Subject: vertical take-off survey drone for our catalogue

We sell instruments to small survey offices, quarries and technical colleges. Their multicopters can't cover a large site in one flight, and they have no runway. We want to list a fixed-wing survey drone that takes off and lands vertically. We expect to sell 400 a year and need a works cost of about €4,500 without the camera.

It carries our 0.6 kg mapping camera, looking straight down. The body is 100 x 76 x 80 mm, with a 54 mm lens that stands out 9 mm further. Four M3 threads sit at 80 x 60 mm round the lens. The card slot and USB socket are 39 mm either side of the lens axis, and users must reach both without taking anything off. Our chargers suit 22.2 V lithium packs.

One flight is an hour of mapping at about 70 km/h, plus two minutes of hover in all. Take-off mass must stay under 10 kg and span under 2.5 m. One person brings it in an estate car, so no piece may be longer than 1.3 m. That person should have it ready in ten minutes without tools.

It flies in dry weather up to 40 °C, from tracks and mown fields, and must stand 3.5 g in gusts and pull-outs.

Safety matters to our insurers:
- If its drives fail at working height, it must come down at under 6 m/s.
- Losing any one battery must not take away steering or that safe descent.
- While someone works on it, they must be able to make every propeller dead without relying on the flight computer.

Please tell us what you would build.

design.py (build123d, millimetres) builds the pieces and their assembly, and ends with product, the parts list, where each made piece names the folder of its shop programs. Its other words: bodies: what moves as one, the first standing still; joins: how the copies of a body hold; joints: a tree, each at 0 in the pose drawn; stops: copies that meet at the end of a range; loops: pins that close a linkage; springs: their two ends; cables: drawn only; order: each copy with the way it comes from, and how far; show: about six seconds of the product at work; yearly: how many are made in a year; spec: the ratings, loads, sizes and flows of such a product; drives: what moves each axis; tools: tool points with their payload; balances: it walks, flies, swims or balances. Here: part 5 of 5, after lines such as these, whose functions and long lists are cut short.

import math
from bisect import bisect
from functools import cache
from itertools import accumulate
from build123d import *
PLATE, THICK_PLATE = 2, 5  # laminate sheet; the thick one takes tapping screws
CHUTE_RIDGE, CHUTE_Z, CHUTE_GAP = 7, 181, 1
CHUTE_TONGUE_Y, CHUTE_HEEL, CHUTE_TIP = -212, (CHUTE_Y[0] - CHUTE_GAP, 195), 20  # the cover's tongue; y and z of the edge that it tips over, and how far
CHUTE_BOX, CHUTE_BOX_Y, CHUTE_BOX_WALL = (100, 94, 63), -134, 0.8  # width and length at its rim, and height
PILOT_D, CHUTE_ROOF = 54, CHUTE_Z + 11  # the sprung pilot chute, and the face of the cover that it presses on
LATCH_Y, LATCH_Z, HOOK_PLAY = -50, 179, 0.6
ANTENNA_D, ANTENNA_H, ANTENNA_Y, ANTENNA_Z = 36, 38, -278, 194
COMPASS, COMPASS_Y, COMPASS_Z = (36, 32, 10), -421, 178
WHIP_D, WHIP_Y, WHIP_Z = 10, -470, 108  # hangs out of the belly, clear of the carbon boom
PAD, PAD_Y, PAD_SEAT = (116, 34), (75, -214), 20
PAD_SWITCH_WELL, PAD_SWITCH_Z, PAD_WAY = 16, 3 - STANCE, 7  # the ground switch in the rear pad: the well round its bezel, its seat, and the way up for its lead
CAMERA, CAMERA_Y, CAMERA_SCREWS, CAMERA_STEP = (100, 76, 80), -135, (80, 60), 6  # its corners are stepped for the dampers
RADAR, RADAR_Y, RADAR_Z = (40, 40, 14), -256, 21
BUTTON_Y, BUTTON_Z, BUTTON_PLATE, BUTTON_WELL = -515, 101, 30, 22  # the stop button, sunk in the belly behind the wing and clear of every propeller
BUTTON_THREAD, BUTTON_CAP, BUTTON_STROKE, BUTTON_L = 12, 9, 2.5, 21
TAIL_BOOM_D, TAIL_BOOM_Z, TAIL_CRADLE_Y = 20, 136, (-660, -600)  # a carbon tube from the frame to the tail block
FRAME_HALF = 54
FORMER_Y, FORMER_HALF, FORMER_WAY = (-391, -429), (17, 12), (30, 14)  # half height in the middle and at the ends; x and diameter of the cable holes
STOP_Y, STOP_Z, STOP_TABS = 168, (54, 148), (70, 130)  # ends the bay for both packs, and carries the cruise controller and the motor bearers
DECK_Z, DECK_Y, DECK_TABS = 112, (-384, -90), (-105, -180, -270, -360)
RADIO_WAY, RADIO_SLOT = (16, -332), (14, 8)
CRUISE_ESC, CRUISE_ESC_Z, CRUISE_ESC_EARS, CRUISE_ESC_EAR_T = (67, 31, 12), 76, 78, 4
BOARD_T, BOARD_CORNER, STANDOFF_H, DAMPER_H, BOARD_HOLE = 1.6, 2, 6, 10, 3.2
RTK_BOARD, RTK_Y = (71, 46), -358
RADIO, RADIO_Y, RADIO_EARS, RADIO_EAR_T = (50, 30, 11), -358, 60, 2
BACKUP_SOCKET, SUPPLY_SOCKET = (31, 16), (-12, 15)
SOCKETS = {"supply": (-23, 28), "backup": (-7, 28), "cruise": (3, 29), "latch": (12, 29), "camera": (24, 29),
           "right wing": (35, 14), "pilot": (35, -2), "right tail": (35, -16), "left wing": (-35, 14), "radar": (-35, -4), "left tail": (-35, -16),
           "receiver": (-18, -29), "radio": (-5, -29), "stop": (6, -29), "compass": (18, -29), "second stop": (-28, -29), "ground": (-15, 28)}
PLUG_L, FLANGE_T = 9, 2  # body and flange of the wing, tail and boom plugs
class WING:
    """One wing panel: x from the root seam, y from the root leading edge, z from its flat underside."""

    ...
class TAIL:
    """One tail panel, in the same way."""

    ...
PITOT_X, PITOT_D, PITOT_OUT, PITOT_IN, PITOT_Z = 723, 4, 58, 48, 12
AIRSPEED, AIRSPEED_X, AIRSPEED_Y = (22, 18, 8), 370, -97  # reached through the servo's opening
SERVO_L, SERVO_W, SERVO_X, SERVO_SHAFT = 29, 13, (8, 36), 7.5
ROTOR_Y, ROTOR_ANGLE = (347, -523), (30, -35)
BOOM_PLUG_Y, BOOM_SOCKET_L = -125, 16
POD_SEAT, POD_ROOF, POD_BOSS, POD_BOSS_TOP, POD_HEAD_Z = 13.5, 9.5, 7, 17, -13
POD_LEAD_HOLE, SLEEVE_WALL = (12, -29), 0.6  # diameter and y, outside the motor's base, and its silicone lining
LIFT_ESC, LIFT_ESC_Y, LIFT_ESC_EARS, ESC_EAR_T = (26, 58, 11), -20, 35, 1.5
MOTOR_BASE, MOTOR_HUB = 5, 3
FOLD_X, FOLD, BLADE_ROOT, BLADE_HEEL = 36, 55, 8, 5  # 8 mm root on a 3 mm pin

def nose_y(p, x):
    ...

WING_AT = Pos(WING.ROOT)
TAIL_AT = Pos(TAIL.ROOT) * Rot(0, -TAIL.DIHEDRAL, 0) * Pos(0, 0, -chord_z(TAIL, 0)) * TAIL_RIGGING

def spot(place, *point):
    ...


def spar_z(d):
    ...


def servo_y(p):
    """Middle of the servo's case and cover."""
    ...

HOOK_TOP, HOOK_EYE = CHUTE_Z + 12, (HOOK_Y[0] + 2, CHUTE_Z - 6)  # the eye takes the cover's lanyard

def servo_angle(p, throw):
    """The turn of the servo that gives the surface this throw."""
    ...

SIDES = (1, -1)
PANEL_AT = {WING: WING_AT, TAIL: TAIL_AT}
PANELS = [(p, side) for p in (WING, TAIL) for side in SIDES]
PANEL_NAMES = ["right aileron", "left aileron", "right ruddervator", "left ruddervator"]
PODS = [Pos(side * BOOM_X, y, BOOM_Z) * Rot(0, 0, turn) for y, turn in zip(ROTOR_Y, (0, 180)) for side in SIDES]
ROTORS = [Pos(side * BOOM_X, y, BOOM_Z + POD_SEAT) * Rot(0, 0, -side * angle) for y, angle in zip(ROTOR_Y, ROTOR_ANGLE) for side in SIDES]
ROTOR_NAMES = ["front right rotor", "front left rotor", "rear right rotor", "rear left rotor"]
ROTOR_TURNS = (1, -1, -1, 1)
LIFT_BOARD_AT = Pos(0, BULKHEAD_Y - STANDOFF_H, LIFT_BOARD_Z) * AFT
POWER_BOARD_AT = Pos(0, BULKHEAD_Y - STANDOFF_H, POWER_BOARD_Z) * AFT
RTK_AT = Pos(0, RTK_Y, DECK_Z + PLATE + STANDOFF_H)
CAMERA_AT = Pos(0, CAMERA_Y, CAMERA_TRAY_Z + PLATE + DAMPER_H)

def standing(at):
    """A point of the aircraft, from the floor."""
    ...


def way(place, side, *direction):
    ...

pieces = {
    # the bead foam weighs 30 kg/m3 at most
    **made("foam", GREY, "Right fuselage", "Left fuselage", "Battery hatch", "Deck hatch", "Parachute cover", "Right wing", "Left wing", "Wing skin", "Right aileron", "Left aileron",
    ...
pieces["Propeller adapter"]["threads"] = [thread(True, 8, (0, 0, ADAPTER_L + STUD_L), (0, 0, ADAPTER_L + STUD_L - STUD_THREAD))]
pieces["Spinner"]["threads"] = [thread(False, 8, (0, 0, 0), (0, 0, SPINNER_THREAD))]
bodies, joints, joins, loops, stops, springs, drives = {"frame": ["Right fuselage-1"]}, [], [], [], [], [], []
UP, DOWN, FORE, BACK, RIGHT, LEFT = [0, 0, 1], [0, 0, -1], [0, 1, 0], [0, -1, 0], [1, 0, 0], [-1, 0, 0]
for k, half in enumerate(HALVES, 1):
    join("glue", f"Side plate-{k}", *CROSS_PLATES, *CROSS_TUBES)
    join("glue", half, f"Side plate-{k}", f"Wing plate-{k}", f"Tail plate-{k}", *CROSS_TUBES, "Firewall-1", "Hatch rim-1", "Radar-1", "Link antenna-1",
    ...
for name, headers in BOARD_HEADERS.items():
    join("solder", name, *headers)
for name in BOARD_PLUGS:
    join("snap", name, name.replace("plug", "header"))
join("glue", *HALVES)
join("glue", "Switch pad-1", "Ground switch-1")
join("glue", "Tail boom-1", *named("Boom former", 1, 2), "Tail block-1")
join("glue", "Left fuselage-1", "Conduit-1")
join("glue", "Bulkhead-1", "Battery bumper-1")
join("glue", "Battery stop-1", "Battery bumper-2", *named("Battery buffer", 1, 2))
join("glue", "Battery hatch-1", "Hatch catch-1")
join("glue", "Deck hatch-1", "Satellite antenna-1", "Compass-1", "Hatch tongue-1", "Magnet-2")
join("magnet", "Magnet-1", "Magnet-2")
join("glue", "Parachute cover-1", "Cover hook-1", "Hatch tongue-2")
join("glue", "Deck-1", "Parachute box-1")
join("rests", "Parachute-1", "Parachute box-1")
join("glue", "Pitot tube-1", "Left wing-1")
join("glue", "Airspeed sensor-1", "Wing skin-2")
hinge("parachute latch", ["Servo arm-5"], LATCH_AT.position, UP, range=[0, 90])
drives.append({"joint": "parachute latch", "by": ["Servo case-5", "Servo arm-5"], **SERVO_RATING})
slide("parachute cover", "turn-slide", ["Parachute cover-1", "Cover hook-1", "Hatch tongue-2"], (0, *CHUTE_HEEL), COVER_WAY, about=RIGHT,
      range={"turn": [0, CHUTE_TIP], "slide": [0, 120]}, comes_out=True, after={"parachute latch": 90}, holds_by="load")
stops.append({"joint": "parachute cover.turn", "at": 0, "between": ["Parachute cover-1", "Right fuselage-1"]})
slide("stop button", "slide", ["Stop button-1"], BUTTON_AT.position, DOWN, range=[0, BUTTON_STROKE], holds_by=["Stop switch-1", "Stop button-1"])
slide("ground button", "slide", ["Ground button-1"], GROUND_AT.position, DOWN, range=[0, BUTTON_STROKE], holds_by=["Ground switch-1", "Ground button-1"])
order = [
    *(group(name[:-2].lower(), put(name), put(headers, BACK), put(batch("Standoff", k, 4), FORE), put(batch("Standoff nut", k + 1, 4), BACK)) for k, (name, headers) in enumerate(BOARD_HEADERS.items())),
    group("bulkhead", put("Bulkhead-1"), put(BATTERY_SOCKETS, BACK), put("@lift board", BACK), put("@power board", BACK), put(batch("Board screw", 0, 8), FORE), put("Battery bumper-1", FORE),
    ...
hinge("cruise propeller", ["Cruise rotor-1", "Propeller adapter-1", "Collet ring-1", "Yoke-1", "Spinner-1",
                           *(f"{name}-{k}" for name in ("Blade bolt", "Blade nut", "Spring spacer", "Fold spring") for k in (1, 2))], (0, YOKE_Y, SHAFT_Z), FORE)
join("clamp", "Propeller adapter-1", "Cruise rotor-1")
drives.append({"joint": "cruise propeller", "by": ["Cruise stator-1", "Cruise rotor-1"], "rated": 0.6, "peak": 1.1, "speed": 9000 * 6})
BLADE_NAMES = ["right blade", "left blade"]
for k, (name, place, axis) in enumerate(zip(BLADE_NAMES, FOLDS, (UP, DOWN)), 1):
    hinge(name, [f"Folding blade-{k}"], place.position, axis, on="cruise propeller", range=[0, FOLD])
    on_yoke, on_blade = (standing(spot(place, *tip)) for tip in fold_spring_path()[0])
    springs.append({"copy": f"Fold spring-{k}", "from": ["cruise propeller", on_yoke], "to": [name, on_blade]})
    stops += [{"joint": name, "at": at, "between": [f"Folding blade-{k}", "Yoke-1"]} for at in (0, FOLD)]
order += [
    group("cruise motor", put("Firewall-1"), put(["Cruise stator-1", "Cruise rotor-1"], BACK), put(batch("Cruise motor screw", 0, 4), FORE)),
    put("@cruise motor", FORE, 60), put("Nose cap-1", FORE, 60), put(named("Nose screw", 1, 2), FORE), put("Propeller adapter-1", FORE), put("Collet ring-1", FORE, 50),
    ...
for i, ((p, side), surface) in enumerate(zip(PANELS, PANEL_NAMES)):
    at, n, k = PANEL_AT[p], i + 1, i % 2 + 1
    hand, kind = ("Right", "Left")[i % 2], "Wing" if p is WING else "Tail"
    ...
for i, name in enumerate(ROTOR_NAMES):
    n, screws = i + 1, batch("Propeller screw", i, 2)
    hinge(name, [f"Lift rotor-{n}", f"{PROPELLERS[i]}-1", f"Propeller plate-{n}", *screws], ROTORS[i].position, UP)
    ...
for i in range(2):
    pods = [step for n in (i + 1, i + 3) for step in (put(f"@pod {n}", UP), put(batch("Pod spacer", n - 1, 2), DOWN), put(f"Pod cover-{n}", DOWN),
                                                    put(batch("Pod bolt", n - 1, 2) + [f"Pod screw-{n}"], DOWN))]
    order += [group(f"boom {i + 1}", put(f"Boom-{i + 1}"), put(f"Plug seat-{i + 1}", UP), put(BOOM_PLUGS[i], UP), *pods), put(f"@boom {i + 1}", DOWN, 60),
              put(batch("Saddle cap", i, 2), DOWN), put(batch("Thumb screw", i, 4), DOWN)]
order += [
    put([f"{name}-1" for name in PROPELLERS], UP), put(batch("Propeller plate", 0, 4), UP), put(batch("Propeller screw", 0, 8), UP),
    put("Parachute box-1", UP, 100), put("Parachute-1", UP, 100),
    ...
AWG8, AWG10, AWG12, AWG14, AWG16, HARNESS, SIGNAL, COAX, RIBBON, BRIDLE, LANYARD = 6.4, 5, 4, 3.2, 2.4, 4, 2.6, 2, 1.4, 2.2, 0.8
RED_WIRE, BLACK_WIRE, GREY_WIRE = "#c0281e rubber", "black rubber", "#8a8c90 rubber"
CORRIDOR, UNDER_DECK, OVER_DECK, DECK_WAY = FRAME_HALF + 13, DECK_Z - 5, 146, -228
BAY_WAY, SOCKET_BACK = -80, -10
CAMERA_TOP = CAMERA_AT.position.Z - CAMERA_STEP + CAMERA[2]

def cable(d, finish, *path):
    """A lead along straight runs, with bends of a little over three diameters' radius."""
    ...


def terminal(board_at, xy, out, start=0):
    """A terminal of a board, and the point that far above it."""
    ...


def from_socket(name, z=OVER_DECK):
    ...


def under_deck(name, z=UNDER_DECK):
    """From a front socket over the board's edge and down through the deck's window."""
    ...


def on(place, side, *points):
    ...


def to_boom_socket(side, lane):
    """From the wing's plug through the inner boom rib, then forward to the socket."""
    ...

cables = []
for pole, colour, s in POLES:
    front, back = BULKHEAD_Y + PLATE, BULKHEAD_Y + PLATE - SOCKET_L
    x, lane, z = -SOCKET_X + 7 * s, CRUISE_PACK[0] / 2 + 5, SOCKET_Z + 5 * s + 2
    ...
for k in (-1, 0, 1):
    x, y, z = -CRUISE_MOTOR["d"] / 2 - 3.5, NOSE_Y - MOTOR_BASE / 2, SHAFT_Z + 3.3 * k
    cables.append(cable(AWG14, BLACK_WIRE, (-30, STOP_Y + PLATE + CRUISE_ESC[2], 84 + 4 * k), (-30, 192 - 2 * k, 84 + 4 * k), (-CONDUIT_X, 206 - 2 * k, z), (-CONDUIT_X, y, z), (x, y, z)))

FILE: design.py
cables += [
    cable(HARNESS, GREY_WIRE, *under_deck("supply"), (SOCKETS["supply"][0], -150, UNDER_DECK), (2, -110, UNDER_DECK), (2, -84, UNDER_DECK),
          *terminal(POWER_BOARD_AT, SUPPLY_SOCKET, 15)[::-1]),
    cable(HARNESS, GREY_WIRE, *under_deck("backup"), (SOCKETS["backup"][0], -160, UNDER_DECK), (20, -120, UNDER_DECK), (20, -88, UNDER_DECK),
          *terminal(LIFT_BOARD_AT, BACKUP_SOCKET, 36)[::-1]),
    cable(RIBBON, GREY_WIRE, *under_deck("cruise"), (3, -160, UNDER_DECK), (30, -120, UNDER_DECK), (30, -92, UNDER_DECK), (44, -76, 80), (FRAME_HALF + 4, -76, 80),
          (FRAME_HALF + 4, STOP_Y + 15, CRUISE_ESC_Z), (CRUISE_ESC[0] / 2, STOP_Y + 12, CRUISE_ESC_Z)),
    cable(RIBBON, GREY_WIRE, *under_deck("latch", DECK_Z - 1.5), (8, -80, DECK_Z - 1.5), (2, -70, 133), (2, LATCH_Y, 133), (2, LATCH_Y, LATCH_Z - SERVO_X[1])),
    cable(SIGNAL, GREY_WIRE, *under_deck("camera")[:-1], (24, DECK_WAY, 46), (38, -200, 46), (38, -200, CAMERA_TOP + 8.4), (38, -160, CAMERA_TOP + 8.4), (38, -160, CAMERA_TOP)),  # slack for the tray
    cable(RIBBON, GREY_WIRE, *from_socket("stop", 150), (FORMER_WAY[0], -345, 150), (FORMER_WAY[0], -375, 133), (FORMER_WAY[0], FORMER_Y[1] - 10, 133),
          (16, BUTTON_Y, BUTTON_Z + BUTTON_L - 1), (2.9, BUTTON_Y + 2.5, BUTTON_Z + BUTTON_L - 1)),
    cable(RIBBON, GREY_WIRE, *from_socket("second stop", 147), (-FORMER_WAY[0], -345, 147), (-FORMER_WAY[0], -375, 133), (-FORMER_WAY[0], FORMER_Y[1] - 10, 133),
          (-16, BUTTON_Y, BUTTON_Z + BUTTON_L - 1), (-2.9, BUTTON_Y + 2.5, BUTTON_Z + BUTTON_L - 1)),
    cable(RIBBON, GREY_WIRE, *under_deck("ground", 60), (0, PAD_Y[1], 46), (0, PAD_Y[1], PAD_SWITCH_Z + 17)),
    cable(SIGNAL, GREY_WIRE, *from_socket("radar", 152), (-32, DECK_WAY, 152), (-32, DECK_WAY, 96), (-8, RADAR_Y, 52), (-8, RADAR_Y, RADAR_Z + RADAR[2])),
    cable(SIGNAL, GREY_WIRE, *from_socket("receiver", 142), (-18, RTK_Y + 12, 142), (-18, RTK_Y + 12, RTK_AT.position.Z + BOARD_T + 4)),
    cable(SIGNAL, GREY_WIRE, *from_socket("radio", 142), (*RADIO_WAY, 142), (*RADIO_WAY, DECK_Z - 8), (RADIO_WAY[0], RADIO_Y + RADIO[1] / 2, DECK_Z - 8)),
    cable(SIGNAL, GREY_WIRE, *from_socket("compass", 152), (-34, -335, 152), (-34, -365, 156), (22, -380, 161), (0, COMPASS_Y, 161), (0, COMPASS_Y, COMPASS_Z)),  # slack for the hatch
    cable(COAX, BLACK_WIRE, (0, ANTENNA_Y, ANTENNA_Z - 10), (0, ANTENNA_Y, 160), (36, ANTENNA_Y, 160), (36, RTK_Y, 160), (-8, RTK_Y, 160), (-8, RTK_Y, RTK_AT.position.Z + BOARD_T + 4)),  # likewise
    cable(COAX, BLACK_WIRE, (-12, RADIO_Y - RADIO[1] / 2, DECK_Z - 6), (-12, DECK_Y[0] - 20, DECK_Z - 6), (0, WHIP_Y + 20, WHIP_Z - 5), (0, WHIP_Y + WHIP_D / 2, WHIP_Z - 5)),
]
for side, hand in zip(SIDES, ("right", "left")):
    y, z, lane = WING.PLUG_Y, WING.ROOT[2] + WING.PLUG_Z, side * (CORRIDOR + 3)
    cables.append(cable(SIGNAL, GREY_WIRE, *from_socket(f"{hand} wing", 144), (side * 40, -216, 131), (lane - side * 6, -216, 131), (lane - side * 6, y, 131), (lane, y, z), (side * (WING.ROOT[0] + SOCKET_BACK), y, z)))
    cables.append(cable(RIBBON, GREY_WIRE, *from_socket(f"{hand} tail", 140), (side * FORMER_WAY[0], FORMER_Y[1] - 10, 140), (side * 14, TAIL_CRADLE_Y[0], 143),
                        *on(TAIL_AT, side, (-17, TAIL.PLUG_Y, TAIL.PLUG_Z), (SOCKET_BACK, TAIL.PLUG_Y, TAIL.PLUG_Z))))
    cables.append(cable(RIBBON, GREY_WIRE, *to_boom_socket(side, 0)))
    for p, pin_z, way_y, way_z in ((WING, 16, y - 2, 16), (TAIL, TAIL.PLUG_Z, TAIL.PLUG_Y - 7, 14.5)):
        end = p.LINK_X + SERVO_X[1]
        cables.append(cable(RIBBON, GREY_WIRE, *on(PANEL_AT[p], side, (PLUG_L, p.PLUG_Y, pin_z), (24, p.PLUG_Y, pin_z),
                                                  (44, way_y, way_z), (end + 12, way_y, way_z), (end + 12, servo_y(p), 11), (end, servo_y(p), 11))))
for pod, rotor_y in zip(PODS, (ROTOR_Y[0], ROTOR_Y[0], ROTOR_Y[1], ROTOR_Y[1])):
    plug_y, esc_y = WING.PLUG[0] / 2 - abs(rotor_y - BOOM_PLUG_Y), LIFT_ESC_Y - LIFT_ESC[1] / 2
    for d, colour, x, z in ((AWG14, RED_WIRE, 1, 0), (AWG14, BLACK_WIRE, -1, 0), (RIBBON, GREY_WIRE, 0.2, -4.5)):
        cables.append(cable(d, colour, *on(pod, 1, (2.5 * x, plug_y, 6.4), (2.5 * x, plug_y + 10, 6.4), (math.copysign(4.5, x), plug_y + 60, z), (math.copysign(4.5, x), esc_y, z))))
    for k in (-1, 0, 1):
        x, y, z = 2.5 * k, POD_LEAD_HOLE[1] - 1, POD_SEAT + MOTOR_BASE / 2
        cables.append(cable(AWG16, BLACK_WIRE, *on(pod, 1, (x, y, 3), (x, y, z), (x, -22, z))))
(spar_y, spar_d, _, _), rim = WING.SPARS[0], DECK_Z + PLATE + CHUTE_BOX[2] + 1.4
for x in (-20, 20):  # the bridle, over the box's rim and tied round the main cross tube
    r, z = spar_d / 2 + 2.2, WING.ROOT[2] + spar_z(spar_d)
    cables.append(cable(BRIDLE, "#d8d8d0 fabric", (x, CHUTE_BOX_Y + CHUTE_BOX[1] / 2 - 2, rim), (x, spar_y - 4, rim), (x, spar_y + r, z + 6), (x, spar_y + r, z - r),
                        (x, spar_y - r, z - r), (x, spar_y - r, z + r), (x, spar_y + 2, z + r)))
r, z = PILOT_D / 2 + 5, CHUTE_Z - 0.5  # the cover's lanyard lies in a loop round the pilot chute
cables.append(cable(LANYARD, "#d8d8d0 fabric", (PILOT_D / 2, CHUTE_BOX_Y, z), (r, CHUTE_BOX_Y, z), (r, CHUTE_BOX_Y - r, z), (-r, CHUTE_BOX_Y - r, z), (-r, CHUTE_BOX_Y + r, z),
                    (-6, CHUTE_BOX_Y + r, z), (-6, HOOK_EYE[0] - 4, z), (-6, *HOOK_EYE), (0, *HOOK_EYE)))
cables[-1]["through"][-1][0] = "parachute cover"
pitot_end, y = nose_y(WING, PITOT_X) - PITOT_IN, WING.PLUG_Y + 2
cables.append(cable(RIBBON, GREY_WIRE, *on(WING_AT, -1, (PLUG_L, y, 16), (330, y, 16), (330, AIRSPEED_Y, 14), (AIRSPEED_X - AIRSPEED[0] / 2, AIRSPEED_Y, 7))))
for s in (1, -1):  # total and static pressure: off the tube's two nipples, over the spar and back along the wing
    nipple, over, x, y, port = pitot_end + 3.5 - 2 * s, WING.WEBS[-1][0] - 16 - 2 * s, WING.RIBS[2] - 5.5 + 2 * s, WING.PLUG_Y + 3 * s, AIRSPEED_Y + 4 * s
    cables.append(cable(SIGNAL, "clear", *on(WING_AT, -1, (PITOT_X + PITOT_D / 2, nipple, PITOT_Z), (PITOT_X + 10, nipple, PITOT_Z), (over, nipple, 24), (over, -100, 24),
                                             (over, y, PITOT_Z), (x, y, PITOT_Z), (x, port, 8), (AIRSPEED_X + AIRSPEED[0] / 2, port, 8))))

product = {
    "name": "VTOL fixed-wing survey drone",
    "yearly": 400,
    "pieces": pieces, "bodies": bodies, "joins": joins, "joints": joints, "loops": loops, "stops": stops, "springs": springs, "drives": drives, "cables": cables, "order": order,
    "balances": True,
    "tools": [{"on": "Camera-1", "at": standing(spot(CAMERA_AT, 0, 0, -CAMERA_STEP)), "payload_kg": 0.6}],  # the camera is itself the payload
    "show": [
        {"move": {"stop button": BUTTON_STROKE}, "seconds": 0.2},
        {"move": {name: 1440 * turn for name, turn in zip(ROTOR_NAMES, ROTOR_TURNS)}, "seconds": 1.6, "steady": True},
        {"move": {**{name: FOLD for name in BLADE_NAMES}, **{name: 1800 * turn for name, turn in zip(ROTOR_NAMES, ROTOR_TURNS)}}, "seconds": 0.6},
        {"move": {"cruise propeller": 720, **{f"{name} servo": servo_angle(p, p.THROW[side > 0]) for name, (p, side) in zip(PANEL_NAMES, PANELS)}}, "seconds": 1},
        {"move": {"cruise propeller": 1440, **{f"{name} servo": servo_angle(p, p.THROW[side < 0]) for name, (p, side) in zip(PANEL_NAMES, PANELS)}}, "seconds": 1},
        {"move": {**{name: 0 for name in BLADE_NAMES}, **{f"{name} servo": 0 for name in PANEL_NAMES}, "parachute latch": 90}, "seconds": 0.8},
        {"move": {"parachute cover.turn": CHUTE_TIP}, "seconds": 0.4},
        {"move": {"parachute cover.slide": 120}, "seconds": 0.6},
    ],
    "spec": {"grams": 8800, "size": [2200, None, None], "volts": 22.2, "loads": [
        {"on": "Motor mount-1", "newtons": 41, "way": UP, "at": standing(ROTORS[0].position)},  # a lift rotor's full thrust
        {"on": "Main spar-1", "newtons": 145, "way": UP, "at": standing(spot(WING_AT, 450, WING.SPARS[0][0], spar_z(WING.SPARS[0][1])))},  # a wing's lift at 3.5 g; in flight the other wing balances it
        {"on": "Tail spar-1", "newtons": 24, "way": way(TAIL_AT, 1, 0, 0, 1), "at": standing(spot(TAIL_AT, 165, TAIL.SPARS[0][0], spar_z(TAIL.SPARS[0][1])))},  # full throw at 25 m/s
    ]},
}
